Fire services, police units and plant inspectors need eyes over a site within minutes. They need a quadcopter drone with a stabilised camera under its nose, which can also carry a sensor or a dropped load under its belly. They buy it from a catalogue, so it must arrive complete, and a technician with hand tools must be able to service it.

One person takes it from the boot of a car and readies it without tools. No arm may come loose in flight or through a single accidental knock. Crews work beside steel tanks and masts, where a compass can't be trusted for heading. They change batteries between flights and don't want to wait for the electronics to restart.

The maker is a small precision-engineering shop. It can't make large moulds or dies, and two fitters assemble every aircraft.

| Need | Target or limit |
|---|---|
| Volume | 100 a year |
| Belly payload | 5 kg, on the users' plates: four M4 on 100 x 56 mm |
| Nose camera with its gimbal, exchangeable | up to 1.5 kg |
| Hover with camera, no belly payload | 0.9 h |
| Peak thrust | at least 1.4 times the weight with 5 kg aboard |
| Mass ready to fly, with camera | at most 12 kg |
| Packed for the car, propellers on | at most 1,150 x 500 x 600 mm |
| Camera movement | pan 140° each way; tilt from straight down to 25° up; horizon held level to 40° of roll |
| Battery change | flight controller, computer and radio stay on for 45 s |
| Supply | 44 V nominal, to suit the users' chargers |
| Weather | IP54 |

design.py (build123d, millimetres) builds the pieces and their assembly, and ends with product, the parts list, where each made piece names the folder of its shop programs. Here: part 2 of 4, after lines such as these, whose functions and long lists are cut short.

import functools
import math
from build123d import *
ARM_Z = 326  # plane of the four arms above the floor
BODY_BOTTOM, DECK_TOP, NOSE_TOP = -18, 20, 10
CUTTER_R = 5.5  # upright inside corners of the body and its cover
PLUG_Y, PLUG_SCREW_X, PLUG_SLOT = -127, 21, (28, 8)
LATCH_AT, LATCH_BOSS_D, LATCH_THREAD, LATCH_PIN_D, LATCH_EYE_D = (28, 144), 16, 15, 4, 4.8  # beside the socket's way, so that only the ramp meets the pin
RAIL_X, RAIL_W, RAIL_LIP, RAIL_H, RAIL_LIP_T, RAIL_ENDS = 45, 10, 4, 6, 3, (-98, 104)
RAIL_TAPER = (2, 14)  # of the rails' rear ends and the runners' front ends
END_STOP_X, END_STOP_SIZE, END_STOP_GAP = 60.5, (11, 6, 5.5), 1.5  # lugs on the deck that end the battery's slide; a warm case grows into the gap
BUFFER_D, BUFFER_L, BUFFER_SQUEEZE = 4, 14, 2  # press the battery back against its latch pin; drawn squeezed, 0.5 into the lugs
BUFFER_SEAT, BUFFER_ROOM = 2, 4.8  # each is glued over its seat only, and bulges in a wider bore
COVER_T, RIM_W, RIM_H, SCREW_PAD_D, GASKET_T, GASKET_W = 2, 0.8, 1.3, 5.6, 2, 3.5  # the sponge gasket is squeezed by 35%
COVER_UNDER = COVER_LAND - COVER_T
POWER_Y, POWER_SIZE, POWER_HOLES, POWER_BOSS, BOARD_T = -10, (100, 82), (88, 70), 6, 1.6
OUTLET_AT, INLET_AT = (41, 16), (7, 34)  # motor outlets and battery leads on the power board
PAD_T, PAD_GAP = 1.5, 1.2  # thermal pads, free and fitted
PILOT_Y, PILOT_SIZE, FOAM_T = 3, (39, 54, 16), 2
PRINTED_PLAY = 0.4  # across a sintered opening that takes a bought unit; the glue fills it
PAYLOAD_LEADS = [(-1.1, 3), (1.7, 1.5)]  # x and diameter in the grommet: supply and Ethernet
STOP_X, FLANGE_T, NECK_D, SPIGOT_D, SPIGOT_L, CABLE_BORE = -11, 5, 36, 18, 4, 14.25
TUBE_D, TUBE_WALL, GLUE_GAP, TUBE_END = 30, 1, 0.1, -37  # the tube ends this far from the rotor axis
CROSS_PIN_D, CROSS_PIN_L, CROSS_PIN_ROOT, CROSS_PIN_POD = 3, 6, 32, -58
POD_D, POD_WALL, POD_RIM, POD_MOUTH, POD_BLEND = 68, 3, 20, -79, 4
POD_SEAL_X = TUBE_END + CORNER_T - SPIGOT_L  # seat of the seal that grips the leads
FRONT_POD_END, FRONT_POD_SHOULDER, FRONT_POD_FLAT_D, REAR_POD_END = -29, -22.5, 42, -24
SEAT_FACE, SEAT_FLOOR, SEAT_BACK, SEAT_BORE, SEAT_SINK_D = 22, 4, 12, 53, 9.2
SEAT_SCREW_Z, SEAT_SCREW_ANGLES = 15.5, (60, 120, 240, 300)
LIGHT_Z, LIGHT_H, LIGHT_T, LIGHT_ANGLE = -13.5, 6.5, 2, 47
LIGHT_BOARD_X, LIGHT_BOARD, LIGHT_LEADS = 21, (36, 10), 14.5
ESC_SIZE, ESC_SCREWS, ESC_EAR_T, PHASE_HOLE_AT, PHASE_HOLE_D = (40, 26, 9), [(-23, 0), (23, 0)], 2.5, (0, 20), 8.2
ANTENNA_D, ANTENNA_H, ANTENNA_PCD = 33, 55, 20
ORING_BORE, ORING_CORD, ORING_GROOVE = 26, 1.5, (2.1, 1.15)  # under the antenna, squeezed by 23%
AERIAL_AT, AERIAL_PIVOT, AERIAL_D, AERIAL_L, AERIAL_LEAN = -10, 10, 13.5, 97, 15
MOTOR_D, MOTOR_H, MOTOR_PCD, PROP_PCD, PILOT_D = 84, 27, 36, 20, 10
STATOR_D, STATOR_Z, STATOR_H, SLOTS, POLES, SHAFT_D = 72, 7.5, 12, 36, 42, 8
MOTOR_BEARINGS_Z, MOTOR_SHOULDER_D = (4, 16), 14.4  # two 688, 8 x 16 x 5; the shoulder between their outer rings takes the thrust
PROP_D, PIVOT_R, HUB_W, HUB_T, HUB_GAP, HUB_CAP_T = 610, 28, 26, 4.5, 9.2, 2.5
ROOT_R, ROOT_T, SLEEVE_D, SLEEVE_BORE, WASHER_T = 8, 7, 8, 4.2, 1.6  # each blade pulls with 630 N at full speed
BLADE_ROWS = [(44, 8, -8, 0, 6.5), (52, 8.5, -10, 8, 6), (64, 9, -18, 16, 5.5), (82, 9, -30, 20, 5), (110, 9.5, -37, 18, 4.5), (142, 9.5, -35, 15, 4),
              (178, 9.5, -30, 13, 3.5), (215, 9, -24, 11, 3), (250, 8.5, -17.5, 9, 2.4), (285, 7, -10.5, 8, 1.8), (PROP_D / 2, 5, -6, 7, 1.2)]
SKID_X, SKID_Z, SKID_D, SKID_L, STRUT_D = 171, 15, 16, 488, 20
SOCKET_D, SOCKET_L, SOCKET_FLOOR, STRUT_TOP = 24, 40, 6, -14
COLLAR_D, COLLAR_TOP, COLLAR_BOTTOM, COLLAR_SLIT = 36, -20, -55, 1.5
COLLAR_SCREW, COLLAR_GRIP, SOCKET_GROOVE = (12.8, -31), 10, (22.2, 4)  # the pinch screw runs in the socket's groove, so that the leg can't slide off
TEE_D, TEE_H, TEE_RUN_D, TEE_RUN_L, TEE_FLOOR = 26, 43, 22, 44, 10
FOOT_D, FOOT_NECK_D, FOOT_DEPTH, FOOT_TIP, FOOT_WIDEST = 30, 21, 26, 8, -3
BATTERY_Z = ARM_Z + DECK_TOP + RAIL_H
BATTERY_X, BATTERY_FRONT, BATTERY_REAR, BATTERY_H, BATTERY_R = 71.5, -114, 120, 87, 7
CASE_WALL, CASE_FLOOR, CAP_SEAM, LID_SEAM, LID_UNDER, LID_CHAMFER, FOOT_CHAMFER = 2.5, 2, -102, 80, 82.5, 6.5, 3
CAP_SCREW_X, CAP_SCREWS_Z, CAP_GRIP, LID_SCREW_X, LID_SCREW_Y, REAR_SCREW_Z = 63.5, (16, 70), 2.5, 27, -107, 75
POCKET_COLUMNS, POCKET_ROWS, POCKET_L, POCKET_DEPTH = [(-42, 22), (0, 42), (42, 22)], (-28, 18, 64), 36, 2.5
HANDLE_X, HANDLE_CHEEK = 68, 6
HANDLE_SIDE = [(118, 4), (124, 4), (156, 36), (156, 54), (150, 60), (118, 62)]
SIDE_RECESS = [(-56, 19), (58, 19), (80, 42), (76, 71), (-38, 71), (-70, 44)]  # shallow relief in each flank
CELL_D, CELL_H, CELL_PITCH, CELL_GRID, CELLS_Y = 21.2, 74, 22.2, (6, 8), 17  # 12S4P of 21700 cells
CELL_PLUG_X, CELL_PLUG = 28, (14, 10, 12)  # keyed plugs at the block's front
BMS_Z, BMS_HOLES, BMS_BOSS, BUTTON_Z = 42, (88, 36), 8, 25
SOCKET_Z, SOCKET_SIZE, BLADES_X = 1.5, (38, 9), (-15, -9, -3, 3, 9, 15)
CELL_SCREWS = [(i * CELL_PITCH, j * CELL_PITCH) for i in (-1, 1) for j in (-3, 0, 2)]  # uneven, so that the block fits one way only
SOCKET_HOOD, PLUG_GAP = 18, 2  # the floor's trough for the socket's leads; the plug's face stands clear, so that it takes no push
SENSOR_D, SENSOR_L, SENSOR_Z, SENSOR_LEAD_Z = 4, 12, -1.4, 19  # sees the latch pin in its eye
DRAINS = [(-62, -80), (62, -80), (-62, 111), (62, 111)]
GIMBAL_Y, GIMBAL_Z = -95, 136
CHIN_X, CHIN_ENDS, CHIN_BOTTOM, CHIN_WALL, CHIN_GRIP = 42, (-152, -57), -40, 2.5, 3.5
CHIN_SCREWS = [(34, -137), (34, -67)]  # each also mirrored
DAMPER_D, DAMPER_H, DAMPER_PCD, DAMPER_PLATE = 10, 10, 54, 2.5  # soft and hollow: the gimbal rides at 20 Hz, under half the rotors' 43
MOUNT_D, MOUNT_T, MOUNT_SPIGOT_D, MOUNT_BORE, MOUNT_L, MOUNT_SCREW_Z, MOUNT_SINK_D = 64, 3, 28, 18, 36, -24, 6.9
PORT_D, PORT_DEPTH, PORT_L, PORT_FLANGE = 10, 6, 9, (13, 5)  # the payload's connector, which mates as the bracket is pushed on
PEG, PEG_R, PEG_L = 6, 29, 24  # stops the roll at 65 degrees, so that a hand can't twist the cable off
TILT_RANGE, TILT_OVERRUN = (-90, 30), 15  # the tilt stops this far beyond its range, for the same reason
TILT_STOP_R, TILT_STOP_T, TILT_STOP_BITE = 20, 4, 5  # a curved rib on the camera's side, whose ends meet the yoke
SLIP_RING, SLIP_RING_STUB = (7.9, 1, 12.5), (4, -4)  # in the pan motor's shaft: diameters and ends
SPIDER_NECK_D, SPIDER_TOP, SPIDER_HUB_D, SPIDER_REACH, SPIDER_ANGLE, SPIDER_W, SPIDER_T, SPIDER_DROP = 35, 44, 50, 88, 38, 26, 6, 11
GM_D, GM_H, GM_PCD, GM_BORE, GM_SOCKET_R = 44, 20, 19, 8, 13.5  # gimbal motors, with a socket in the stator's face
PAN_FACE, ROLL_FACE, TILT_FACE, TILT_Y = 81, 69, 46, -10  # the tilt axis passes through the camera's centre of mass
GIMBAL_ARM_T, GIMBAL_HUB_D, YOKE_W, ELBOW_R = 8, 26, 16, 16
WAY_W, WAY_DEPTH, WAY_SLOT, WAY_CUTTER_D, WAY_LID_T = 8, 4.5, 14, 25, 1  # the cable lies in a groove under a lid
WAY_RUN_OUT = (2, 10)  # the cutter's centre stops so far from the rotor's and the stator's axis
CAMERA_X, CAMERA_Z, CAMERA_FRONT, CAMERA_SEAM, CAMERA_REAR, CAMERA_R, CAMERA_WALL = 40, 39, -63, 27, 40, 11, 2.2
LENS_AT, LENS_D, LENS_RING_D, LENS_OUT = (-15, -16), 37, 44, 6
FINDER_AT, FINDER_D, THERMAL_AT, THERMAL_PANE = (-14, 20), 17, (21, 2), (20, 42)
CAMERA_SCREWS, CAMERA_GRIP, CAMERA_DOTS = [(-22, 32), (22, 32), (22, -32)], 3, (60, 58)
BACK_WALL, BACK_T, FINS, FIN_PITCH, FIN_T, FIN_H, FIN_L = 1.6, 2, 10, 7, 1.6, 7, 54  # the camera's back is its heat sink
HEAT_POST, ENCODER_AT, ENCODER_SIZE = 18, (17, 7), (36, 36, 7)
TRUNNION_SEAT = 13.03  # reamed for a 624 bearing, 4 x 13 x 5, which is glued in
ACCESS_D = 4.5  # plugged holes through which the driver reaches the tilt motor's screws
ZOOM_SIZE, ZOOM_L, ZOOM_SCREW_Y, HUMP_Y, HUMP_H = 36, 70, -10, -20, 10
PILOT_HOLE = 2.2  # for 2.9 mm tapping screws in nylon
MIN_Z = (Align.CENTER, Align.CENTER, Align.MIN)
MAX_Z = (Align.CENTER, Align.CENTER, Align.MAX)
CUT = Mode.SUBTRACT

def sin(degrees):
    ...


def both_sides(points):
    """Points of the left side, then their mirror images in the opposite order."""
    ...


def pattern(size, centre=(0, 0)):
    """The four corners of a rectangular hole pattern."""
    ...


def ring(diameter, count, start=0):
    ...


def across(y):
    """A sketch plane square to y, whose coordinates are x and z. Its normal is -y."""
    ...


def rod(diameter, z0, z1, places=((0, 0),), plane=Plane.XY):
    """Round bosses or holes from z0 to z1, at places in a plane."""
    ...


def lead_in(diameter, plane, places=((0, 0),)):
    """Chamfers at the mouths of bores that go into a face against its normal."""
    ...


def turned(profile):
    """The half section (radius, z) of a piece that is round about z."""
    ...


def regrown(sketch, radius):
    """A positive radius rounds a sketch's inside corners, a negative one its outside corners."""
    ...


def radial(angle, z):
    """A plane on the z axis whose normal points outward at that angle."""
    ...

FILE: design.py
def light_band(inner, outer, height):
    """A strip with round ends, bent round the pod."""
    with BuildPart() as band:
        with BuildSketch(Plane.XZ.rotated((0, 0, -LIGHT_ANGLE))):
            with Locations(((inner + outer) / 2, 0)):
                Rectangle(outer - inner + 2, height)
        revolve(axis=Axis.Z, revolution_arc=2 * LIGHT_ANGLE)
        for angle in (-LIGHT_ANGLE, LIGHT_ANGLE):
            add(rod(height - 0.02, inner - 1, outer + 1, plane=radial(angle, 0)))
        Cylinder(outer, 2 * height, mode=Mode.INTERSECT)
        Cylinder(inner, 2 * height, mode=CUT)
    return band.part


def pod_housing(outside, room, throat):
    """outside, room: half sections of the round housing. throat: (x, width, height, corner radius) of the tube's socket."""
    inner_r, (board_w, board_h) = POD_D / 2 - POD_WALL, LIGHT_BOARD
    floor = min(z for r, z in room if r == inner_r)
    with BuildPart() as pod:
        for x, width, height, corner in throat:
            with BuildSketch(Plane.YZ.offset(x)):
                RectangleRounded(width, height, corner)
        loft(ruled=True)
        revolve(turned(outside), Axis.Z)
        fillet([e for e in pod.edges() if abs(math.hypot((e @ 0.5).X, (e @ 0.5).Y) - POD_D / 2) < 0.01 and (e @ 0.5).X < -15 and abs((e @ 0.5).Z) < POD_RIM - 0.1], POD_BLEND)
        revolve(turned(room), Axis.Z, mode=CUT)
        add(rod(TUBE_D + 2 * GLUE_GAP, POD_MOUTH, TUBE_END, plane=Plane.YZ) + rod(SPIGOT_D, TUBE_END, -20, plane=Plane.YZ) + rod(22, POD_SEAL_X, -20, plane=Plane.YZ), mode=CUT)
        add(lead_in(TUBE_D + 2 * GLUE_GAP, Plane((POD_MOUTH, 0, 0), z_dir=(-1, 0, 0))), mode=CUT)
        add(rod(CROSS_PIN_D, 0, POD_RIM, [(CROSS_PIN_POD, 0)]), mode=CUT)
        with Locations([(LIGHT_BOARD_X + BOARD_T / 2, k * (board_w / 2 + 0.5), floor - 1) for k in (-1, 1)]):
            Box(5, 5, LIGHT_Z + board_h / 2 - floor + 1, align=MIN_Z)  # ribs that take the light board
        with Locations((LIGHT_BOARD_X + BOARD_T / 2, 0, LIGHT_Z - board_h / 2)):
            Box(BOARD_T + 0.2, board_w + 0.2, board_h + 1, align=MIN_Z, mode=CUT)
        with Locations((0, 0, LIGHT_Z)):
            add(light_band(POD_D / 2 - LIGHT_T, POD_D / 2 + 1, LIGHT_H + 0.2), mode=CUT)
            add(light_band(inner_r - 0.5, POD_D / 2, LIGHT_H - 3), mode=CUT)
        for angle in SEAT_SCREW_ANGLES:
            with Locations(radial(angle, SEAT_SCREW_Z).offset(POD_D / 2)):
                CounterSinkHole(1.7, 3.45, 5, 90)
    return pod.part


def make_front_pod():
    r, inner_r, flat_r = POD_D / 2, POD_D / 2 - POD_WALL, FRONT_POD_FLAT_D / 2
    outside = [(0, FRONT_POD_END), (flat_r, FRONT_POD_END), (r - 1.5, FRONT_POD_SHOULDER - 1.8), (r, FRONT_POD_SHOULDER), (r, POD_RIM), (0, POD_RIM)]
    room = [(0, FRONT_POD_END + POD_WALL), (flat_r - 1, FRONT_POD_END + POD_WALL), (inner_r, FRONT_POD_SHOULDER + 0.5), (inner_r, POD_RIM), (0, POD_RIM)]
    with BuildPart() as pod:
        add(pod_housing(outside, room, [(POD_MOUTH, 36, 34, 16), (POD_MOUTH + 7, 43, 38, 14), (-18, 52, 38, 12)]))
        add(rod(9, FRONT_POD_END, 0) + rod(2.9, FRONT_POD_END, LIGHT_Z, ring(ANTENNA_PCD, 3, 60)), mode=CUT)
        with BuildSketch(Plane.XY.offset(FRONT_POD_END)):
            Circle(ORING_BORE / 2 + ORING_GROOVE[0])
            Circle(ORING_BORE / 2, mode=CUT)
        extrude(amount=ORING_GROOVE[1], mode=CUT)
    return pod.part


def make_rear_pod():
    r, inner_r = POD_D / 2, POD_D / 2 - POD_WALL
    outside = [(0, REAR_POD_END), (r - 2, REAR_POD_END), (r, REAR_POD_END + 2), (r, POD_RIM), (0, POD_RIM)]
    room = [(0, REAR_POD_END + POD_WALL), (inner_r, REAR_POD_END + POD_WALL), (inner_r, POD_RIM), (0, POD_RIM)]
    with BuildPart() as pod:
        add(pod_housing(outside, room, [(POD_MOUTH, 37, 37, 17), (-50, 38, 37, 17), (-18, 52, 39, 10)]))
        add(rod(6.2, REAR_POD_END, LIGHT_Z, [(AERIAL_AT, 0)]) + rod(2, REAR_POD_END, LIGHT_Z, [(10, 0)]), mode=CUT)  # aerial and drain
    return pod.part


def make_light_lens():
    return light_band(POD_D / 2 - LIGHT_T, POD_D / 2, LIGHT_H)


def make_light_board():
    with BuildPart() as board:
        Box(*LIGHT_BOARD, BOARD_T, align=MIN_Z)
    return board.part


SEAT_SPIGOT_R = POD_D / 2 - POD_WALL - 0.2
SEAT_OUTSIDE = [(SEAT_SPIGOT_R - 0.5, SEAT_BACK), (SEAT_SPIGOT_R, SEAT_BACK + 0.5), (SEAT_SPIGOT_R, POD_RIM), (POD_D / 2, POD_RIM), (POD_D / 2, SEAT_FACE - 0.5), (POD_D / 2 - 0.5, SEAT_FACE)]
SEAT_INSIDE = [(4, SEAT_FACE), (4, SEAT_FACE - SEAT_FLOOR), (SEAT_BORE / 2, SEAT_FACE - SEAT_FLOOR), (SEAT_BORE / 2, SEAT_BACK)]


def make_motor_seat():
    with BuildPart() as seat:
        revolve(turned(SEAT_OUTSIDE + SEAT_INSIDE), Axis.Z)
        with Locations(Plane((0, 0, SEAT_FACE - SEAT_FLOOR), z_dir=(0, 0, -1))):
            with Locations(ring(MOTOR_PCD, 4, 45)):
                CounterSinkHole(2.25, SEAT_SINK_D / 2, SEAT_FLOOR, 90)  # motor base: four M4 on a 36 mm circle
        add(rod(PHASE_HOLE_D, SEAT_BACK, SEAT_FACE, [PHASE_HOLE_AT]) + rod(3, SEAT_BACK, SEAT_FACE, ESC_SCREWS), mode=CUT)
        for angle in SEAT_SCREW_ANGLES:
            add(rod(3, SEAT_BORE / 2 - 1, POD_D / 2, plane=radial(angle, SEAT_SCREW_Z)), mode=CUT)
    return seat.part


def make_gnss_antenna():
    """A helical antenna in its radome, standing on z = 0."""
    with BuildPart() as antenna:
        Cylinder(ANTENNA_D / 2, ANTENNA_H, align=MIN_Z)
        fillet(antenna.edges().group_by(Axis.Z)[-1], 2.5)
        with Locations((0, 0, ANTENNA_H - 6)):
            Torus(ANTENNA_D / 2, 0.4, mode=CUT)  # seam of the lid
        add(rod(ANTENNA_D + 1.5, 0, 2) + rod(6.3, -8, 0))
        add(rod(2.5, 0, 6, ring(ANTENNA_PCD, 3, 60)), mode=CUT)
    return antenna.part


def make_aerial_base():
    """A bulkhead socket with a knuckle, hanging from z = 0."""
    with BuildPart() as base:
        add(rod(6, 0, 9) + rod(AERIAL_D - 1, -AERIAL_PIVOT, 0) + rod(8, -5, 5, [(0, -AERIAL_PIVOT)], Plane.XZ))
        with Locations((0, 0, -AERIAL_PIVOT)):
            Box(20, 5.2, 10, mode=CUT)
        add(rod(3, -3, 3, [(0, -AERIAL_PIVOT)], Plane.XZ))
    return base.part


def make_aerial_whip():
    """About its pivot, pointing to -z."""
    with BuildPart() as whip:
        add(rod(AERIAL_D, -AERIAL_L, -8))
        fillet(whip.edges().group_by(Axis.Z)[0], 4)
        with BuildSketch(Plane.XZ):
            SlotCenterPoint((0, -5), (0, 0), 9)
        extrude(amount=2.5, both=True)
        add(rod(3.1, -3, 3, plane=Plane.XZ), mode=CUT)
    return whip.part


# ---------------------------------------------------------------- motors and propellers
def make_motor_base():
    r, shoulder, low, high = MOTOR_D / 2, MOTOR_SHOULDER_D / 2, MOTOR_BEARINGS_Z[0] + 5, MOTOR_BEARINGS_Z[1]
    with BuildPart() as base:
        revolve(turned([(8, 0), (r - 4, 0), (r, 4), (r, 6), (r - 1.5, 6), (r - 5, 2), (11, 2), (11, 21), (8, 21), (8, high), (shoulder, high), (shoulder, low), (8, low)]), Axis.Z)
        add(rod(8, 0, 7, ring(MOTOR_PCD, 4, 45)))
        add(rod(4, 0, 7, ring(MOTOR_PCD, 4, 45)) + rod(PHASE_HOLE_D, 0, 2, [PHASE_HOLE_AT]), mode=CUT)
        with BuildSketch():
            with PolarLocations(r - 4, 12, 15):
                SlotOverall(13, 2.5, rotation=90)
        extrude(amount=6, mode=CUT)  # cooling and drain slots
        with PolarLocations(r - 3, 12):
            with Locations((0, 0, 0.5)):
                Box(5.5, 2, 4.5, align=MIN_Z)  # ribs on the rim
    return base.part


def make_motor_stator():
    r = STATOR_D / 2
    with BuildPart() as stator:
        with BuildSketch(Plane.XY.offset(STATOR_Z)):
            Circle(r - 9.5)
            Circle(11, mode=CUT)
            with PolarLocations(18, 6):
                Circle(5, mode=CUT)
            with PolarLocations(r - 0.8, SLOTS):
                Rectangle(1.4, 5)  # tooth tips
        extrude(amount=STATOR_H)
        with PolarLocations(r - 5.6, SLOTS):
            with Locations((0, 0, STATOR_Z + STATOR_H / 2)):
                Box(8.6, 4, STATOR_H + 4)  # coils
    return stator.part


def make_motor_bearing():
    with BuildPart() as bearing:
        revolve(turned([(SHAFT_D / 2 + 0.02, 0), (8, 0), (8, 5), (SHAFT_D / 2 + 0.02, 5)]), Axis.Z)
    return bearing.part


def make_motor_bell():
    r, low, high = MOTOR_D / 2, MOTOR_BEARINGS_Z[0] - 0.05, MOTOR_BEARINGS_Z[1] + 5.05
    with BuildPart() as bell:
        revolve(turned([(0, 1.5), (5.5, 1.5), (5.5, low), (SHAFT_D / 2, low), (SHAFT_D / 2, high), (5.5, high), (5.5, 21.6), (14, 21.6), (16, 24), (r - 3.5, 22.5), (r - 3.5, 6.8), (r, 6.8),
                        (r, 17), (r - 0.5, 17.5), (r, 18), (r, 23), (r - 2, 25), (16, MOTOR_H), (PILOT_D / 2 - 0.02, MOTOR_H), (PILOT_D / 2 - 0.02, MOTOR_H + 2.5),
                        (PILOT_D / 2 - 0.5, MOTOR_H + 3), (0, MOTOR_H + 3)]), Axis.Z)  # shaft, thrust retainer and bell
        with PolarLocations(STATOR_D / 2 + 1.6, POLES):
            with Locations((0, 0, STATOR_Z + STATOR_H / 2)):
                Box(2.4, 4.4, STATOR_H + 1)  # magnets
        add(rod(3, 21.6, MOTOR_H, ring(PROP_PCD, 4, 45)), mode=CUT)
    return bell.part


def hub_plan():
    with BuildSketch() as plan:
        with Locations((-PIVOT_R, 0), (PIVOT_R, 0)):
            Circle(ROOT_R + 1)
        with Locations((-8, 0), (8, 0)):
            Circle(HUB_W / 2)
        make_hull()
    return plan.sketch


def make_propeller_hub():
    pivots = [(-PIVOT_R, 0), (PIVOT_R, 0)]
    with BuildPart() as hub:
        extrude(hub_plan(), amount=HUB_T)
        with BuildSketch(Plane.XY.offset(HUB_T)):
            add(hub_plan())
            Rectangle(2 * (PIVOT_R - ROOT_R), 2 * HUB_W, mode=Mode.INTERSECT)  # its ends stop the folded blades
            with Locations(pivots):
                Circle(ROOT_R + 1.5, mode=CUT)
        extrude(amount=HUB_GAP)
        add(rod(PILOT_D, 0, 20) + rod(3.2, 0, 20, ring(PROP_PCD, 4, 45)) + rod(4, 0, HUB_T, pivots), mode=CUT)  # motor bell: four M3 on a 20 mm circle
    return hub.part


def make_propeller_cap():
    with BuildPart() as cap:
        with BuildSketch():
            add(hub_plan())
            Circle(PILOT_D / 2, mode=CUT)
            with Locations(ring(PROP_PCD, 4, 45)):
                Circle(1.6, mode=CUT)
            with Locations((-PIVOT_R, 0), (PIVOT_R, 0)):
                Circle(SLEEVE_BORE / 2, mode=CUT)
        extrude(amount=HUB_CAP_T)
    return cap.part


def make_blade_sleeve():
    with BuildPart() as sleeve:
        Cylinder(SLEEVE_D / 2, HUB_GAP, align=MIN_Z)
        chamfer(sleeve.edges().filter_by(GeomType.CIRCLE), 0.2)
        Hole(SLEEVE_BORE / 2)
    return sleeve.part


def make_blade(hand):
    """About its pivot, pointing to +x. hand 1 lifts when it turns anticlockwise seen from above."""
    with BuildPart() as blade:
        for radius, lead, trail, pitch, thick in BLADE_ROWS:
            camber = min(pitch / 10, 1) * 0.035 * (lead - trail)
            nose, tail = Vector(hand * lead, lead * sin(pitch)), Vector(hand * trail, trail * sin(pitch))
            with BuildSketch(Plane.YZ.offset(radius - PIVOT_R)):
                with BuildLine():
                    upper, lower = ([nose + (tail - nose) * t + Vector(0, camber * 4 * t * (1 - t) + k * thick * h) for t, h in ((0.08, 0.33), (0.3, 0.5), (0.65, 0.36), (1, 0.07))] for k in (1, -1))
                    Spline(*reversed(upper), nose, *lower)
                    Line(lower[-1], upper[-1])
                make_face()
        loft()
        with BuildSketch():
            SlotCenterPoint((6, 0), (0, 0), 2 * ROOT_R)
        extrude(amount=ROOT_T / 2, both=True)
        Hole(SLEEVE_D / 2 + 0.03)
    return blade.part


# ---------------------------------------------------------------- landing gear
LEG_SOCKET_OUTSIDE = [(SOCKET_D / 2 - 0.5, -SOCKET_L), (SOCKET_D / 2, -SOCKET_L + 0.5), (SOCKET_D / 2, -0.5), (SOCKET_D / 2 - 0.5, 0)]
LEG_SOCKET_INSIDE = [(3.3, 0), (3.3, -SOCKET_FLOOR), (9, -SOCKET_FLOOR), (9, STRUT_TOP), (STRUT_D / 2 + 0.05, STRUT_TOP), (STRUT_D / 2 + 0.05, -SOCKET_L + 0.5), (STRUT_D / 2 + 0.55, -SOCKET_L)]


def make_leg_socket():
    (diameter, width), z = SOCKET_GROOVE, COLLAR_SCREW[1]
    with BuildPart() as socket:
        revolve(turned(LEG_SOCKET_OUTSIDE + LEG_SOCKET_INSIDE), Axis.Z)
        revolve(turned([(diameter / 2, z - width / 2), (SOCKET_D, z - width / 2), (SOCKET_D, z + width / 2), (diameter / 2, z + width / 2)]), Axis.Z, mode=CUT)
    return socket.part


def make_leg_collar():
    """Its skirt is bonded to the strut; its slit band, which a cross slot frees from the skirt, grips the socket."""
    r, bore, shoulder, z = COLLAR_D / 2, STRUT_D / 2 + GLUE_GAP, -SOCKET_L - 0.5, COLLAR_SCREW[1]
    with BuildPart() as collar:
        with BuildSketch(Plane.XZ):
            with Locations((r - 2, z)):
                RectangleRounded(8, 16, 3)
        extrude(amount=COLLAR_GRIP + 1, both=True)  # lug of the pinch screw
        with BuildSketch(across(-r + 3)):
            with Locations((-4, (COLLAR_TOP + COLLAR_BOTTOM) / 2 + 1)):
                SlotOverall(26, 9, rotation=90)
        extrude(amount=6.5)  # finger rib
        fillet(collar.edges().group_by(Axis.Y)[0], 2.5)
        revolve(turned([(0, COLLAR_BOTTOM), (r - 5, COLLAR_BOTTOM), (r, COLLAR_BOTTOM + 7), (r, COLLAR_TOP - 2), (r - 2, COLLAR_TOP), (0, COLLAR_TOP)]), Axis.Z)
        add(rod(2 * bore, COLLAR_BOTTOM, shoulder) + rod(SOCKET_D, shoulder, COLLAR_TOP) + lead_in(SOCKET_D, Plane.XY.offset(COLLAR_TOP)), mode=CUT)
        add(lead_in(2 * bore, Plane.XY.offset(shoulder)), mode=CUT)
        with Locations((1, 0, shoulder)):
            Box(r + 5, COLLAR_SLIT, 30, align=(Align.MIN, Align.CENTER, Align.MIN), mode=CUT)
            Box(r + 5, COLLAR_D, COLLAR_SLIT, align=(Align.MIN, Align.CENTER, Align.MIN), mode=CUT)
        add(rod(3.4, -r, r, [COLLAR_SCREW], Plane.XZ) + rod(6.2, COLLAR_GRIP, r, [COLLAR_SCREW], Plane.XZ), mode=CUT)
        with BuildSketch(across(COLLAR_GRIP)):
            with Locations(COLLAR_SCREW):
                RegularPolygon(2.85, 6, major_radius=False, rotation=30)
        extrude(amount=-r, mode=CUT)
    return collar.part


def make_tube(diameter, length):
    with BuildPart() as tube:
        with BuildSketch():
            Circle(diameter / 2)
            Circle(diameter / 2 - TUBE_WALL, mode=CUT)
        extrude(amount=length)
    return tube.part


def make_skid_tee():
    with BuildPart() as tee:
        revolve(turned([(0, 0), (TEE_RUN_D / 2 - 0.5, 0), (TEE_D / 2, 12), (TEE_D / 2, TEE_H - 1.5), (TEE_D / 2 - 1.5, TEE_H), (0, TEE_H)]), Axis.Z)
        add(rod(TEE_RUN_D, -TEE_RUN_L / 2, TEE_RUN_L / 2, plane=Plane.XZ))
        chamfer(tee.edges().group_by(Axis.Y)[0] + tee.edges().group_by(Axis.Y)[-1], 1.5)
        with BuildSketch(Plane.YZ):
            Polygon((-19, 8), (19, 8), (10, 24), (-10, 24), align=None)
        extrude(amount=2, both=True)  # gussets
        add(rod(STRUT_D + 2 * GLUE_GAP, TEE_FLOOR, TEE_H) + rod(SKID_D + 2 * GLUE_GAP, -TEE_RUN_L, TEE_RUN_L, plane=Plane.XZ), mode=CUT)
        add(lead_in(STRUT_D + 2 * GLUE_GAP, Plane.XY.offset(TEE_H)), mode=CUT)
        for end in (-1, 1):
            add(lead_in(SKID_D + 2 * GLUE_GAP, Plane((0, end * TEE_RUN_L / 2, 0), z_dir=(0, end, 0))), mode=CUT)
    return tee.part


def make_foot():
    """About the skid's end; the skid comes from -z."""
    with BuildPart() as foot:
        with BuildSketch(Plane.XZ):
            with BuildLine():
                toe = RadiusArc((FOOT_D / 2, FOOT_WIDEST), (FOOT_D / 2 + FOOT_WIDEST - FOOT_TIP, FOOT_TIP), FOOT_WIDEST - FOOT_TIP)
                flank = TangentArc(toe @ 0, (FOOT_NECK_D / 2, -FOOT_DEPTH), tangent=(0, -1))
                Polyline(flank @ 1, (SKID_D / 2 - 0.2, -FOOT_DEPTH), (SKID_D / 2 - 0.2, 0), (0, 0), (0, FOOT_TIP), toe @ 1)
            make_face()
        revolve(axis=Axis.Z)
    return foot.part


# ---------------------------------------------------------------- battery
@functools.cache
def battery_block():
    """The outside of case, front cap and lid."""
    with BuildPart() as block:
        with BuildSketch():
            with Locations((0, (BATTERY_FRONT + BATTERY_REAR) / 2)):
                RectangleRounded(2 * BATTERY_X, BATTERY_REAR - BATTERY_FRONT, BATTERY_R)
        extrude(amount=BATTERY_H)
        chamfer(block.edges().group_by(Axis.Z)[-1], LID_CHAMFER)
        chamfer(block.edges().group_by(Axis.Z)[0], FOOT_CHAMFER)
    return block.part


def battery_room(y0, y1, top):
    with BuildPart() as room:
        with Locations((0, (y0 + y1) / 2, CASE_FLOOR)):
            Box(2 * (BATTERY_X - CASE_WALL), y1 - y0, top - CASE_FLOOR, align=MIN_Z)
        chamfer([e for e in room.edges() if e.center().Z < top - 0.1 and abs(e.center().X) > 1], 2)
    return room.part


def cap_screws():
    return both_sides([(CAP_SCREW_X, z) for z in CAP_SCREWS_Z])


RUNNER_LOW = 0.3 - RAIL_H
BUFFER_AT = (END_STOP_X + 0.5, RAIL_ENDS[0] - END_STOP_GAP - BUFFER_SQUEEZE + BUFFER_L, -2.5)  # its rear end


def battery_runner():
    """The left one of two that hook under the rails. Its front end is flared, and meets the deck's lug."""
    toe_x, web_x, toe_top = RAIL_X + RAIL_W / 2 + 0.4, RAIL_X + RAIL_W / 2 + RAIL_LIP + 0.3, -RAIL_LIP_T - 0.3
    (front, rear), (flare, length) = RAIL_ENDS, RAIL_TAPER
    with BuildPart() as runner:
        for x, top in ((toe_x, toe_top), (web_x, 0)):
            with BuildSketch(Plane.XY.offset(RUNNER_LOW)):
                Polygon((x + flare, front), (END_STOP_X + 5, front), (END_STOP_X + 5, front + 12), (web_x + 3, front + 21), (web_x + 3, rear), (x, rear), (x, front + length), align=None)
            extrude(amount=top - RUNNER_LOW)
            if top:
                with BuildSketch(Plane.YZ.offset(toe_x)):
                    Polygon((front, toe_top), (front, RUNNER_LOW + 0.8), (front + length, toe_top), align=None)
                extrude(amount=20, both=True, mode=CUT)  # the toe's ramp
        for diameter, start in ((BUFFER_D + 0.1, 0), (BUFFER_ROOM, BUFFER_SEAT)):
            add(rod(diameter, start, BUFFER_L, [BUFFER_AT[::2]], across(BUFFER_AT[1])), mode=CUT)
    return runner.part


def make_battery_case():
    runner, low, (latch_x, latch_y) = battery_runner(), RUNNER_LOW, LATCH_AT
    eye = (latch_x, latch_y + (LATCH_EYE_D - LATCH_PIN_D) / 2)  # its front wall bears on the pin
    with BuildPart() as case:
        add(battery_block())
        split(bisect_by=Plane.XY.offset(LID_SEAM), keep=Keep.BOTTOM)
        split(bisect_by=across(CAP_SEAM), keep=Keep.BOTTOM)
        with BuildSketch(Plane.YZ) as side:
            Polygon(*HANDLE_SIDE, align=None)
            fillet([v for v in side.vertices() if v.X > BATTERY_REAR + 10], 5)
        extrude(amount=HANDLE_X, both=True)
        with BuildSketch(Plane.YZ):
            Polygon((BATTERY_REAR, 0), (160, 0), (160, 45), (144, 45), (144, 70), (BATTERY_REAR, 70), align=None)
        extrude(amount=HANDLE_X - HANDLE_CHEEK, both=True, mode=CUT)  # leaves two cheeks and the grip
        add(battery_room(CAP_SEAM - 5, BATTERY_REAR - CASE_WALL, BATTERY_H), mode=CUT)
        add([runner, mirror(runner, Plane.YZ, mode=Mode.PRIVATE)])
        with Locations((0, CAP_SEAM, SOCKET_Z - SOCKET_SIZE[1] / 2)):
            with Locations((0, 0, -2)):
                Box(SOCKET_SIZE[0] + 5, SOCKET_HOOD + 2, 2 + SOCKET_SIZE[1] / 2 - SOCKET_Z, align=(Align.CENTER, Align.MIN, Align.MIN))
            Box(SOCKET_SIZE[0], SOCKET_HOOD, SOCKET_SIZE[1], align=(Align.CENTER, Align.MIN, Align.MIN), mode=CUT)  # closed trough behind the socket
        with BuildSketch(Plane.XY.offset(low)):  # eye for the latch pin
            SlotCenterPoint((latch_x, latch_y - 16), LATCH_AT, 14)
        extrude(amount=CASE_FLOOR - low)
        with BuildSketch(Plane.YZ.offset(latch_x)):
            Polygon((latch_y - 39, 0), (latch_y - 39, low), (latch_y - 23, low), align=None)
        extrude(amount=7.5, both=True, mode=CUT)  # a ramp of 20 degrees presses the pin down
        add(rod(SENSOR_D + 5, CASE_FLOOR, SENSOR_Z + SENSOR_L, [LATCH_AT]))
        add(rod(SENSOR_D + 0.2, SENSOR_Z, SENSOR_Z + SENSOR_L, [LATCH_AT]) + rod(2.2, 0, CASE_WALL, [(latch_x, SENSOR_LEAD_Z)], across(BATTERY_REAR)), mode=CUT)
        add(rod(LATCH_EYE_D, low, SENSOR_Z, [eye]) + rod(3.4, 0, CASE_FLOOR, [(x, y + CELLS_Y) for x, y in CELL_SCREWS]) + rod(2, 0, CASE_FLOOR, DRAINS), mode=CUT)
        with BuildSketch(across(CAP_SEAM)):
            with Locations([(x + math.copysign(1.5, x), z) for x, z in cap_screws()]):
                RectangleRounded(10, 8, 2)
        extrude(amount=-12)
        add(rod(PILOT_HOLE, -11, 0, cap_screws(), across(CAP_SEAM)), mode=CUT)
        add(rod(3.2, 0, CASE_WALL, both_sides([(LID_SCREW_X, REAR_SCREW_Z)]), across(BATTERY_REAR)), mode=CUT)
        add(rod(12.2, 0, CASE_WALL, [(0, BUTTON_Z)], across(BATTERY_REAR)), mode=CUT)
        for x in (-BATTERY_X, BATTERY_X):
            with BuildSketch(Plane.YZ.offset(x)):
                Polygon(*SIDE_RECESS, align=None)
                with Locations([(y, 60) for y in (-82, -73, -64)] + [(y, 27) for y in (80, 89, 98)]):
                    SlotOverall(24, 2, rotation=42)
                with Locations([(y, 27) for y in (-88, -79, -70)] + [(y, 59) for y in (86, 94, 102)]):
                    SlotOverall(20, 2, rotation=115)
            extrude(amount=0.8, both=True, mode=CUT)
    return case.part

def make_battery_cap():
    inside, bms = BATTERY_FRONT + CASE_WALL + 1, pattern(BMS_HOLES, (0, BMS_Z))
    with BuildPart() as cap:
        add(battery_block())
        split(bisect_by=Plane.XY.offset(LID_SEAM), keep=Keep.BOTTOM)
        split(bisect_by=across(CAP_SEAM), keep=Keep.TOP)
        with Locations((0, inside, CASE_FLOOR)):
            Box(2 * CAP_SCREW_X - 9, 20, BATTERY_H, align=(Align.CENTER, Align.MIN, Align.MIN), mode=CUT)
        with BuildSketch(across(BATTERY_FRONT)) as field:
            with Locations((0, 41)):
                Rectangle(114, 54)
            chamfer(field.vertices(), 7)
        extrude(amount=-1.2, mode=CUT)
        with BuildSketch(across(BATTERY_FRONT + 1.2)):
            with Locations([(x, 41) for x in (-51, -45, 45, 51)]):
                SlotOverall(34, 2, rotation=90)
        extrude(amount=0.9)  # ribs
        with Locations([(x, LID_SCREW_Y - 1, LID_SEAM) for x in (-LID_SCREW_X, LID_SCREW_X)]):
            Box(8, 9, 10, align=MAX_Z)
        add(rod(PILOT_HOLE, LID_SEAM - 10, LID_SEAM, both_sides([(LID_SCREW_X, LID_SCREW_Y)])), mode=CUT)
        add(rod(6.5, -BMS_BOSS, 0, bms, across(inside)))
        add(rod(PILOT_HOLE, -BMS_BOSS, 1, bms, across(inside)), mode=CUT)
        with Locations((0, BATTERY_FRONT, SOCKET_Z)):
            Box(SOCKET_SIZE[0] + 5, CAP_SEAM - BATTERY_FRONT, SOCKET_SIZE[1] + 4, align=(Align.CENTER, Align.MIN, Align.CENTER))  # housing of the socket
            Box(SOCKET_SIZE[0] + PRINTED_PLAY, CAP_SEAM - BATTERY_FRONT, SOCKET_SIZE[1] + PRINTED_PLAY, align=(Align.CENTER, Align.MIN, Align.CENTER), mode=CUT)
        add(rod(3.2, 0, 15, cap_screws(), across(CAP_SEAM)) + rod(5.9, CAP_GRIP, 15, cap_screws(), across(CAP_SEAM)), mode=CUT)
    return cap.part


def make_battery_lid():
    screws, rear = both_sides([(LID_SCREW_X, LID_SCREW_Y)]), BATTERY_REAR - CASE_WALL
    with BuildPart() as lid:
        add(battery_block())
        split(bisect_by=Plane.XY.offset(LID_SEAM), keep=Keep.TOP)
        with BuildSketch(Plane.XY.offset(LID_SEAM)):
            with Locations((0, (CAP_SEAM + rear) / 2)):
                RectangleRounded(2 * (BATTERY_X - CASE_WALL) - 0.4, rear - CAP_SEAM - 0.4, 4)
        extrude(amount=-2)  # lip inside the case
        with BuildSketch(Plane.XY.offset(LID_UNDER)):
            with Locations((0, (CAP_SEAM + rear) / 2)):
                RectangleRounded(2 * (BATTERY_X - CASE_WALL) - 3.4, rear - CAP_SEAM - 3.4, 2.5)
        extrude(amount=-5, mode=CUT)
        for y0, y1 in ((CAP_SEAM + 4, POCKET_ROWS[0] - POCKET_L / 2 - 2), (POCKET_ROWS[-1] + POCKET_L / 2 + 2, rear - 9)):
            with BuildSketch(Plane.XY.offset(LID_UNDER)):
                with Locations((0, (y0 + y1) / 2)):
                    RectangleRounded(2 * (BATTERY_X - LID_CHAMFER) - 2, y1 - y0, 2.5)
            extrude(amount=POCKET_DEPTH, mode=CUT)  # the same wall as under the pockets
        with BuildSketch(Plane.XY.offset(BATTERY_H)):
            for x, width in POCKET_COLUMNS:
                with Locations([(x, y) for y in POCKET_ROWS]):
                    RectangleRounded(width, POCKET_L, 4)
        extrude(amount=-POCKET_DEPTH, taper=30, mode=CUT)
        with Locations([(x, rear - 0.2, LID_UNDER) for x in (-LID_SCREW_X, LID_SCREW_X)]):
            Box(8, 7.5, LID_UNDER - REAR_SCREW_Z + 4, align=(Align.CENTER, Align.MAX, Align.MAX))  # tabs for the rear screws
        add(rod(PILOT_HOLE, 0, 8, both_sides([(LID_SCREW_X, REAR_SCREW_Z)]), across(rear)), mode=CUT)
        add(rod(3.2, LID_SEAM, BATTERY_H, screws) + rod(5.9, LID_SEAM + 2.5, BATTERY_H, screws), mode=CUT)
    return lid.part


# ---------------------------------------------------------------- gimbal
def make_damper_tray():
    """In the body's coordinates."""
    screws = both_sides(CHIN_SCREWS)
    with BuildSketch() as plan:
        with BuildLine():
            sides = Polyline(both_sides([(CHIN_X, CHIN_ENDS[0] + 6), (CHIN_X, CHIN_ENDS[1])]))
            ThreePointArc(sides @ 1, (0, CHIN_ENDS[0] - 2), sides @ 0)
        make_face()
        fillet(plan.vertices(), 9)
    with BuildPart() as tray:
        with BuildSketch(Plane.XY.offset(CHIN_BOTTOM)):
            add(plan.sketch)
        extrude(amount=COVER_UNDER - CHIN_BOTTOM)
        chamfer(tray.edges().group_by(Axis.Z)[0], 1.5)
        with BuildSketch(Plane.XY.offset(CHIN_BOTTOM + CHIN_WALL)):
            add(plan.sketch)
            offset(amount=-CHIN_WALL)
        extrude(amount=-CHIN_BOTTOM, mode=CUT)
        add(rod(11.5, CHIN_BOTTOM + 1, COVER_UNDER, screws))
        add(rod(3.4, CHIN_BOTTOM, COVER_UNDER, screws) + rod(6.5, CHIN_BOTTOM, COVER_UNDER - CHIN_GRIP, screws), mode=CUT)
        add(rod(MOUNT_SPIGOT_D + 6, CHIN_BOTTOM, COVER_UNDER, [(0, GIMBAL_Y)]), mode=CUT)
        add(rod(3.4, CHIN_BOTTOM, COVER_UNDER, [(x, y + GIMBAL_Y) for x, y in ring(DAMPER_PCD, 4)]), mode=CUT)
    return tray.part


MOUNT_Z = ARM_Z + CHIN_BOTTOM + CHIN_WALL + DAMPER_H  # underside of the payload mount's flange
MOUNT_OUTSIDE = [(MOUNT_SPIGOT_D / 2 - 0.8, -MOUNT_L), (MOUNT_SPIGOT_D / 2, -MOUNT_L + 0.8), (MOUNT_SPIGOT_D / 2, 0), (MOUNT_D / 2, 0), (MOUNT_D / 2, MOUNT_T)]
MOUNT_INSIDE = [(MOUNT_SPIGOT_D / 2 - 2, MOUNT_T), (MOUNT_SPIGOT_D / 2 - 2, MOUNT_SCREW_Z + 5), (MOUNT_BORE / 2, MOUNT_SCREW_Z + 5), (MOUNT_BORE / 2, -MOUNT_L)]
MOUNT_SCREW_ANGLES = (90, 210, 330)
SPIDER_Z = GIMBAL_Z + PAN_FACE + GM_H  # the pan motor's upper face


def make_payload_mount():
    with BuildPart() as mount:
        revolve(turned(MOUNT_OUTSIDE + MOUNT_INSIDE), Axis.Z)
        with Locations([(x, y, MOUNT_T) for x, y in ring(DAMPER_PCD, 4)]):
            CounterSinkHole(1.7, MOUNT_SINK_D / 2, MOUNT_T, 90)
        for angle in MOUNT_SCREW_ANGLES:
            add(rod(3, MOUNT_BORE / 2 - 1, MOUNT_SPIGOT_D, plane=radial(angle, MOUNT_SCREW_Z)), mode=CUT)
    return mount.part


def make_payload_bracket():
    """The splayed bracket, about the pan motor's upper face."""
    hub_r, neck_r, seat = SPIDER_HUB_D / 2, SPIDER_NECK_D / 2, MOUNT_Z - MOUNT_L - SPIDER_Z
    angles = (SPIDER_ANGLE, 180 - SPIDER_ANGLE, 180 + SPIDER_ANGLE, -SPIDER_ANGLE)
    with BuildSketch() as legs:
        for angle in angles[:2]:
            RectangleRounded(2 * SPIDER_REACH, SPIDER_W, 6, rotation=angle)
    with BuildPart() as bracket:
        revolve(turned([(0, 1), (hub_r, 1), (SPIDER_REACH + 4, -SPIDER_DROP), (SPIDER_REACH + 4, -SPIDER_DROP - SPIDER_T), (hub_r, 1 - SPIDER_T), (0, 1 - SPIDER_T)]), Axis.Z)
        extrude(regrown(legs.sketch, 28), amount=30, both=True, mode=Mode.INTERSECT)
        for angle in angles:
            with BuildSketch(Plane.XY.rotated((0, 0, angle))):
                with Locations((54, -6.5), (54, 6.5)):
                    SlotOverall(22, 4.5)
                with Locations((SPIDER_REACH - 8, 0)):
                    Circle(2.25)  # M4, for wider payloads
            extrude(amount=30, both=True, mode=CUT)
            with BuildSketch(Plane.XZ.rotated((0, 0, angle))):
                with BuildLine():
                    edge = ThreePointArc((neck_r - 1, 32), (38, 6), (70, -7.5))
                    Polyline(edge @ 1, (70, -10), (neck_r - 1, -1), edge @ 0)
                make_face()
            extrude(amount=2, both=True)  # rib
        revolve(turned([(0, 1 - SPIDER_T), (hub_r, 1 - SPIDER_T), (hub_r, 6), (hub_r - 3, 9), (neck_r, 11), (neck_r, SPIDER_TOP), (0, SPIDER_TOP)]), Axis.Z)
        add(rod(GM_D + 1.5, -10, 0) + rod(MOUNT_SPIGOT_D + 0.2, seat, SPIDER_TOP) + rod(25, 4, seat), mode=CUT)
        add(rod(PORT_FLANGE[0], 4, seat - PORT_FLANGE[1]))  # carries the payload plug
        add(rod(GM_BORE, -SLIP_RING_STUB[1], seat) + rod(SLIP_RING_STUB[0] + 0.2, 0, seat) + rod(2.8, 0, 4, ring(GM_PCD, 3, 30)), mode=CUT)
        for y0, z0, z1 in ((0, 4, 14), (GM_SOCKET_R - 5, 0, 4)):
            with Locations((0, y0, z0)):
                Box(6, GM_SOCKET_R + 2.5 - y0, z1 - z0, align=(Align.CENTER, Align.MIN, Align.MIN), mode=CUT)  # way to the pan motor's socket
        add(lead_in(MOUNT_SPIGOT_D + 0.2, Plane.XY.offset(SPIDER_TOP)), mode=CUT)
        for angle in MOUNT_SCREW_ANGLES:
            with Locations(radial(angle, MOUNT_Z + MOUNT_SCREW_Z - SPIDER_Z).offset(neck_r)):
                CounterSinkHole(1.7, 3.45, 5, 90)
    return bracket.part


GM_GRIP = 5  # of the motors' screws in the arms
# Each arm is an L from a rotor to the next stator. In its own plane: the corner of its outside, and the stator's axis.
PAN_ELBOW, YOKE_ELBOW = (Plane.YZ, (ROLL_FACE + GM_H + GIMBAL_ARM_T, PAN_FACE), 0), (Plane.XY, (TILT_FACE + GIMBAL_ARM_T, ROLL_FACE), TILT_Y)


def elbow(shape, outer, inner, width, start=0):
    """A layer of an arm, between two depths under its outside."""
    plane, (a, b), end = shape
    with BuildPart() as layer:
        with BuildSketch(plane):
            for depth, mode in ((outer, Mode.ADD), (inner, CUT)):
                with Locations((a - depth, b - depth)):
                    RectangleRounded(400, 400, ELBOW_R - depth, align=Align.MAX, mode=mode)
            with Locations((start, end)):
                Rectangle(200, 200, align=Align.MIN, mode=Mode.INTERSECT)
        extrude(amount=width / 2, both=True)
    return layer.part


def stator_hub(shape):
    """The outside of an arm at its stator's axis; x runs along the arm."""
    plane, (a, b), end = shape
    return Plane(plane.from_local_coords((a, end)), x_dir=plane.y_dir, z_dir=plane.x_dir)


def cable_way(shape):
    """The groove, with the cutter's run-out under the rotor, and the slot that leads to the stator's socket and shaft."""
    plane, (a, b), end = shape
    with BuildPart() as way:
        add(elbow(shape, -1, WAY_DEPTH, WAY_W, WAY_RUN_OUT[0]))
        add(rod(WAY_CUTTER_D, -WAY_W / 2, WAY_W / 2, [(WAY_RUN_OUT[0], b - WAY_DEPTH + WAY_CUTTER_D / 2)], plane))
        with BuildSketch(stator_hub(shape)):
            SlotCenterPoint((WAY_SLOT / 2, 0), (0, 0), WAY_W)
        extrude(amount=-GIMBAL_ARM_T)
    return way.part


def motor_screw_holes(head_face):
    """Three counterbored holes through a hub, from the face of their heads; one lies opposite the arm, which runs along x."""
    places = ring(GM_PCD, 3, 60)
    return rod(2.8, -GIMBAL_ARM_T, 0, places, head_face) + rod(5, GM_GRIP - GIMBAL_ARM_T, 0, places, head_face)


def make_cable_lid(shape):
    width = WAY_W - 0.2
    with BuildPart() as lid:
        add(elbow(shape, 0, WAY_DEPTH, width, GM_D / 2 + 0.5))
        add(elbow(shape, WAY_LID_T, WAY_DEPTH + 1, width - 1.6), mode=CUT)
        add(rod(width, -WAY_LID_T, 0, plane=stator_hub(shape)))
    return lid.part


def make_pan_arm():
    t, rear, hub = GIMBAL_ARM_T, ROLL_FACE + GM_H, stator_hub(PAN_ELBOW)
    with BuildPart() as arm:
        add(elbow(PAN_ELBOW, 0, t, GIMBAL_HUB_D))
        add(rod(GIMBAL_HUB_D, PAN_FACE - t, PAN_FACE) + rod(GIMBAL_HUB_D, -t, 0, plane=hub))
        with BuildSketch(Plane.YZ) as peg:
            with Locations((rear, PEG_R)):
                Rectangle(PEG_L, PEG, align=(Align.MAX, Align.CENTER))
                Rectangle(1, 3 * PEG, align=(Align.MIN, Align.CENTER))
            fillet([v for v in peg.vertices() if abs(v.X - rear) < 0.01 and abs(v.Y - PEG_R) < PEG], 3.1)
        extrude(amount=PEG / 2, both=True)  # roll stop
        add(cable_way(PAN_ELBOW), mode=CUT)
        add(motor_screw_holes(Plane((0, 0, PAN_FACE - t), x_dir=(0, 1, 0), z_dir=(0, 0, -1))) + motor_screw_holes(hub), mode=CUT)
    return arm.part


def make_camera_yoke():
    t, hub, half = GIMBAL_ARM_T, stator_hub(YOKE_ELBOW), elbow(YOKE_ELBOW, 0, GIMBAL_ARM_T, YOKE_W)
    roll_hub, idle_hub = Plane((0, ROLL_FACE - t, 0), x_dir=(1, 0, 0), z_dir=(0, -1, 0)), Plane((-TILT_FACE - t, TILT_Y, 0), x_dir=(0, 1, 0), z_dir=(-1, 0, 0))
    with BuildPart() as yoke:
        add([half, mirror(half, Plane.YZ, mode=Mode.PRIVATE)])
        for face, diameter, start in ((hub, GIMBAL_HUB_D, 0), (roll_hub, GIMBAL_HUB_D, -24), (idle_hub, TRUNNION_SEAT + 7, 0)):
            with BuildSketch() as boss:
                Circle(diameter / 2)
                Polygon((start, -YOKE_W / 2), (24, -YOKE_W / 2), (24, YOKE_W / 2), (start, YOKE_W / 2), align=None)
            extrude(face * regrown(boss.sketch, CUTTER_R), amount=-t)
        add(cable_way(YOKE_ELBOW), mode=CUT)
        add(motor_screw_holes(roll_hub) + motor_screw_holes(hub), mode=CUT)
        add(rod(TRUNNION_SEAT, -t, 0, plane=idle_hub) + lead_in(TRUNNION_SEAT, idle_hub), mode=CUT)
    return yoke.part


@functools.cache
def camera_block(inset):
    with BuildPart() as block:
        with Locations((0, CAMERA_SEAM, 0)):
            Box(2 * (CAMERA_X - inset), CAMERA_SEAM - CAMERA_FRONT - inset, 2 * (CAMERA_Z - inset), align=(Align.CENTER, Align.MAX, Align.CENTER))
        fillet(block.edges().filter_by(Axis.Y), CAMERA_R - inset)
        fillet(block.edges().group_by(Axis.Y)[0], 5 - inset)
    return block.part


def make_camera_shell():
    front, axis, motor_x, motor_screws = across(CAMERA_FRONT), Plane.YZ.shift_origin((0, TILT_Y, 0)), TILT_FACE - GM_H, ring(GM_PCD, 3, 60)
    beyond = TILT_OVERRUN + math.degrees(math.asin((YOKE_W + TILT_STOP_T) / 2 / TILT_STOP_R))
    with BuildPart() as shell:
        add(camera_block(0))
        for z, width, length in ((CAMERA_Z - 1, 56, 72), (CAMERA_Z + HUMP_H, 46, 62)):
            with BuildSketch(Plane.XY.offset(z)):
                with Locations((0, HUMP_Y)):
                    RectangleRounded(width, length, 7)
        loft()  # hump over the gimbal controller
        with BuildSketch(Plane.XY.offset(CAMERA_Z + HUMP_H)):
            with Locations((0, HUMP_Y)):
                RectangleRounded(38, 54, 4)
        extrude(amount=-0.6, mode=CUT)  # sunk panel
        add(rod(3, -0.6, 0, [at for at in pattern(CAMERA_DOTS) if math.dist(at, LENS_AT) > LENS_RING_D / 2 + 2], front), mode=CUT)  # dimples in the corners
        add(camera_block(CAMERA_WALL), mode=CUT)
        with Locations((0, HUMP_Y, CAMERA_Z + HUMP_H - CAMERA_WALL)):
            Box(40, 54, 12, align=MAX_Z, mode=CUT)
        add(rod(10, 1 - CAMERA_Z, LENS_AT[1] - ZOOM_SIZE / 2, [(LENS_AT[0], ZOOM_SCREW_Y)]))  # carries the zoom block
        add(rod(2.8, -CAMERA_Z, 0, [(LENS_AT[0], ZOOM_SCREW_Y)]), mode=CUT)
        add(rod(LENS_RING_D, -4, LENS_OUT, [LENS_AT], front) + rod(FINDER_D + 4, -4, 1.5, [FINDER_AT], front))
        chamfer(shell.edges().group_by(Axis.Y)[0], 1.5)
        add(rod(LENS_D + 0.2, -5, LENS_OUT, [LENS_AT], front) + rod(FINDER_D + 0.2, -5, 2, [FINDER_AT], front) + rod(14.2, -5, 0, [THERMAL_AT], front), mode=CUT)
        with BuildSketch(front):
            with Locations(THERMAL_AT):
                RectangleRounded(THERMAL_PANE[0] + 0.3, THERMAL_PANE[1] + 0.3, 4)
        extrude(amount=-1, mode=CUT)
        add(rod(GM_D + 6, motor_x - 3, CAMERA_X - 1, plane=axis))
        add(rod(GM_D + 2, motor_x, CAMERA_X, plane=axis) + rod(GM_BORE, motor_x - 3, motor_x, plane=axis) + rod(2.8, motor_x - 3, motor_x, motor_screws, axis), mode=CUT)
        add(rod(11, -TILT_FACE + 1, -CAMERA_X + 5, plane=axis) + rod(6.9, -TILT_FACE, -CAMERA_X, plane=axis))  # trunnion
        add(rod(5, -TILT_FACE, -TILT_FACE + 6, plane=axis) + rod(4.2, -TILT_FACE, -TILT_FACE + 9, plane=axis), mode=CUT)
        add(rod(ACCESS_D, -CAMERA_X, -CAMERA_X + 3, motor_screws, axis), mode=CUT)
        with BuildSketch(axis.offset(-CAMERA_X)):
            with BuildLine():
                arc = CenterArc((0, 0), TILT_STOP_R, TILT_RANGE[1] + beyond, 360 - (TILT_RANGE[1] - TILT_RANGE[0]) - 2 * beyond)
            SlotArc(arc, TILT_STOP_T)
        extrude(amount=TILT_FACE - CAMERA_X + TILT_STOP_BITE, dir=(-1, 0, 0))  # tilt stop
        with BuildSketch(across(CAMERA_SEAM)):
            with Locations([(x, z + math.copysign(1.25, z)) for x, z in CAMERA_SCREWS]):
                RectangleRounded(7, 9.5, 2)
        extrude(amount=10)
        add(rod(PILOT_HOLE, 0, 10, CAMERA_SCREWS, across(CAMERA_SEAM)), mode=CUT)
    return shell.part


ZOOM_REAR = CAMERA_FRONT + 4 + ZOOM_L


def make_camera_back():
    """The zoom block's heat reaches it through a post, the encoder's directly."""
    seam, floor, depth = across(CAMERA_SEAM), CAMERA_REAR - BACK_T, CAMERA_REAR - CAMERA_SEAM
    with BuildSketch() as room:
        RectangleRounded(2 * (CAMERA_X - BACK_WALL), 2 * (CAMERA_Z - BACK_WALL), CAMERA_R - BACK_WALL)
        with Locations([(x, z + math.copysign(3, z)) for x, z in CAMERA_SCREWS]):
            SlotOverall(15, 9, rotation=90, mode=CUT)
    with BuildPart() as back:
        with BuildSketch(seam):
            RectangleRounded(2 * CAMERA_X, 2 * CAMERA_Z, CAMERA_R)
        extrude(amount=-depth)
        chamfer(back.edges().group_by(Axis.Y)[-1], 1)
        extrude(seam * regrown(room.sketch, -3.2), amount=CAMERA_SEAM - floor, mode=CUT)
        add(rod(HEAT_POST, 0, floor - ZOOM_REAR - PAD_GAP, [LENS_AT], across(floor)))
        with BuildSketch(across(CAMERA_REAR)):
            with GridLocations(FIN_PITCH, 0, FINS, 1):
                SlotOverall(FIN_L, FIN_T, rotation=90)
        extrude(amount=-FIN_H)
        add(rod(3.2, -depth, 0, CAMERA_SCREWS, seam) + rod(6, -depth, -CAMERA_GRIP, CAMERA_SCREWS, seam), mode=CUT)
    return back.part


# ---------------------------------------------------------------- boards and bought units
def make_power_board():
    with BuildPart() as board:
        with BuildSketch():
            RectangleRounded(*POWER_SIZE, 4)
            with Locations(pattern(POWER_HOLES)):
                Circle(1.6, mode=CUT)
            with Locations(both_sides([INLET_AT])):
                Circle(2.2, mode=CUT)  # battery leads, 6 mm2
        extrude(amount=BOARD_T)
    return board.part


def make_module(holes, parts):
    """A bought board, 4 mm larger all round than its holes. parts: (x, y, length, width, height); a negative height stands under it."""
    with BuildPart() as module:
        with BuildSketch():
            RectangleRounded(holes[0] + 8, holes[1] + 8, 3)
            with Locations(pattern(holes)):
                Circle(1.6, mode=CUT)
        extrude(amount=BOARD_T)
        for x, y, length, width, height in parts:
            with Locations((x, y, BOARD_T if height > 0 else 0)):
                Box(length, width, abs(height), align=MIN_Z if height > 0 else MAX_Z)
    return module.part


def make_block(length, width, height, corner=1.5):
    """A pad, a pane or a cased unit."""
    with BuildPart() as block:
        with BuildSketch():
            RectangleRounded(length, width, corner)
        extrude(amount=height)
    return block.part


def make_damping_pad():
    return make_block(*PILOT_SIZE[:2], FOAM_T, 3)


def make_flight_controller():
    with BuildPart() as pilot:
        add(make_block(*PILOT_SIZE, 3))
        chamfer(pilot.edges().group_by(Axis.Z)[-1], 1)
        with Locations((0, 0, PILOT_SIZE[2])):
            with GridLocations(26, 12, 2, 4):
                Box(4.5, 9, 8, mode=CUT)  # keyed sockets
    return pilot.part


def make_speed_controller():
    with BuildPart() as controller:
        add(make_block(*ESC_SIZE[:2], ESC_SIZE[2] - 3))
        add(rod(8, -9, 9, [(-15, 5), (-6.5, 5)], Plane.XZ))  # capacitors
        with Locations((10, 0, 0)):
            Box(14, 20, ESC_SIZE[2] - 1, align=MIN_Z)
        with BuildSketch(Plane.XY.offset(-PAD_GAP)):
            SlotCenterPoint((0, 0), ESC_SCREWS[1], 6)
            Rectangle(ESC_SIZE[0] - 1, 6, mode=CUT)
            with Locations(ESC_SCREWS):
                Circle(1.6, mode=CUT)
        extrude(amount=ESC_EAR_T)  # ears
    return controller.part


def make_sensor(size, eyes, eye_d, eye_l):
    """A camera or lidar: its case lies behind z = 0, its lenses point to +z."""
    with BuildPart() as sensor:
        with Locations((0, 0, -size[2])):
            add(make_block(*size, min(size) / 5))
        add(rod(eye_d, 0, eye_l, [(x, 0) for x in eyes]))
        with Locations([(x, 0, eye_l) for x in eyes]):
            Cone(eye_d * 0.25, eye_d * 0.4, 1, align=MAX_Z, mode=CUT)
    return sensor.part


def make_zoom_block():
    with BuildPart() as zoom:
        with Locations((0, 0, -ZOOM_L - 4)):
            add(make_block(ZOOM_SIZE, ZOOM_SIZE, ZOOM_L, 5))
        add(rod(LENS_D, -4, LENS_OUT - 3))
        add(rod(2.5, ZOOM_SIZE / 2 - 4, ZOOM_SIZE / 2, [(0, CAMERA_FRONT - ZOOM_SCREW_Y)], Plane.XZ), mode=CUT)
    return zoom.part


def make_zoom_glass():
    with BuildPart() as glass:
        with BuildSketch(Plane.XZ):
            with BuildLine():
                crown = TangentArc((0, 2.5), (LENS_D / 2 - 1, 0.5), tangent=(1, 0))
                Polyline(crown @ 1, (LENS_D / 2 - 1, 0), (0, 0), crown @ 0)
            make_face()
        revolve(axis=Axis.Z)
    return glass.part


def make_gimbal_stator():
    r = GM_D / 2
    with BuildPart() as stator:
        revolve(turned([(r - 0.5, 0), (r, 0.5), (r, 6.5), (9, 6.5), (9, 7.5), (r - 3.3, 7.5), (r - 3.3, 13), (6.05, 13), (6.05, 2), (7.5, 2), (7.5, 0)]), Axis.Z)
        add(rod(2.5, 0, 6, ring(GM_PCD, 3)), mode=CUT)
        with Locations((-GM_SOCKET_R, 0, 0)):
            Box(3.5, 5.5, 4, align=MIN_Z, mode=CUT)  # keyed socket
    return stator.part


def make_gimbal_rotor():
    r = GM_D / 2
    with BuildPart() as rotor:
        revolve(turned([(GM_BORE / 2, 0.8), (7, 0.8), (7, 1.95), (6, 1.95), (6, 13.05), (8, 13.05), (8, 13.6), (r - 3, 13.6), (r - 3, 7), (r, 7), (r, GM_H - 0.5), (r - 0.5, GM_H), (GM_BORE / 2, GM_H)]), Axis.Z)
        add(rod(2.5, GM_H - 6, GM_H, ring(GM_PCD, 3)), mode=CUT)
    return rotor.part


def make_slip_ring_case():
    (diameter, z0, z1), stub = SLIP_RING, SLIP_RING_STUB[0]
    with BuildPart() as case:
        add(rod(diameter, z0, z1))
        add(rod(stub + 0.06, z0, z1 - 2), mode=CUT)
    return case.part


def make_slip_ring_stub():
    with BuildPart() as stub:
        add(rod(SLIP_RING_STUB[0], SLIP_RING_STUB[1], SLIP_RING[2] - 2.1))
    return stub.part


def make_damper():
    """A thin silicone barrel between two tapped plates."""
    r, low, high = DAMPER_D / 2, DAMPER_PLATE, DAMPER_H - DAMPER_PLATE
    with BuildPart() as damper:
        with BuildSketch(Plane.XZ):
            with BuildLine():
                outside, inside = (ThreePointArc((x, low), (x + 1, DAMPER_H / 2), (x, high)) for x in (r, r - 1.2))
                Polyline(outside @ 1, (r, DAMPER_H), (1.5, DAMPER_H), (1.5, high), inside @ 1)
                Polyline(outside @ 0, (r, 0), (1.5, 0), (1.5, low), inside @ 0)
            make_face()
        revolve(axis=Axis.Z)
    return damper.part


def make_cell_block():
    length, width = (CELL_PITCH * n - 0.8 for n in CELL_GRID)
    with BuildPart() as cells:
        with GridLocations(CELL_PITCH, CELL_PITCH, *CELL_GRID):
            Cylinder(CELL_D / 2, CELL_H, align=MIN_Z)
        with Locations((0, 0, 0), (0, 0, CELL_H - 7)):
            add(make_block(length, width, 7, 4))  # holders with the welded strips
        with Locations([(x, -width / 2, CELL_H) for x in (-CELL_PLUG_X, CELL_PLUG_X)]):
            Box(*CELL_PLUG, align=(Align.CENTER, Align.MAX, Align.MAX))
        add(rod(3, 0, 7, CELL_SCREWS), mode=CUT)
    return cells.part


def make_battery_socket():
    with BuildPart() as socket:
        Box(SOCKET_SIZE[0], CAP_SEAM - BATTERY_FRONT, SOCKET_SIZE[1], align=(Align.CENTER, Align.MIN, Align.CENTER))
        with Locations([(x, 0, 0) for x in BLADES_X]):
            Box(1.04, 20, 6.4, mode=CUT)
    return socket.part


def make_battery_plug():
    """Standing on z = 0, its blades toward +y."""
    blades_z, reach = BATTERY_Z + SOCKET_Z - ARM_Z - NOSE_TOP, BATTERY_FRONT - PLUG_GAP - PLUG_Y
    with BuildPart() as plug:
        add(make_block(2 * PLUG_SCREW_X + 8, 11, 5))
        Box(SOCKET_SIZE[0] - 2, 11, blades_z + SOCKET_SIZE[1] / 2, align=MIN_Z)
        with Locations((0, 0, blades_z)):
            Box(SOCKET_SIZE[0] - 2, reach, SOCKET_SIZE[1], align=(Align.CENTER, Align.MIN, Align.CENTER))
            with Locations([(x, reach, 0) for x in BLADES_X]):
                Box(1, 8 + PLUG_GAP, 6, align=(Align.CENTER, Align.MIN, Align.CENTER))
        add(rod(3, 0, 5, both_sides([(PLUG_SCREW_X, 0)])), mode=CUT)
    return plug.part


def make_bulkhead_unit(head_d, head_l, thread, thread_l):
    """A vent, button or stub aerial: its head stands on z = 0, its thread points to -z."""
    with BuildPart() as unit:
        Cylinder(head_d / 2, head_l, align=MIN_Z)
        fillet(unit.edges().group_by(Axis.Z)[-1], 1.5)
        add(rod(thread, -thread_l, 0))
    return unit.part


def make_grommet():
    with BuildPart() as grommet:
        revolve(turned([(0, -1.5), (5.2, -1.5), (5.5, 0), (4, 0), (4, COVER_T), (5.5, COVER_T), (5.2, COVER_T + 1.2), (2.75, COVER_T + 1.2), (2.75, -0.7), (0, -0.7)]), Axis.Z)
        for x, diameter in PAYLOAD_LEADS:
            add(rod(diameter, -2, 0, [(x, 0)]), mode=CUT)
    return grommet.part
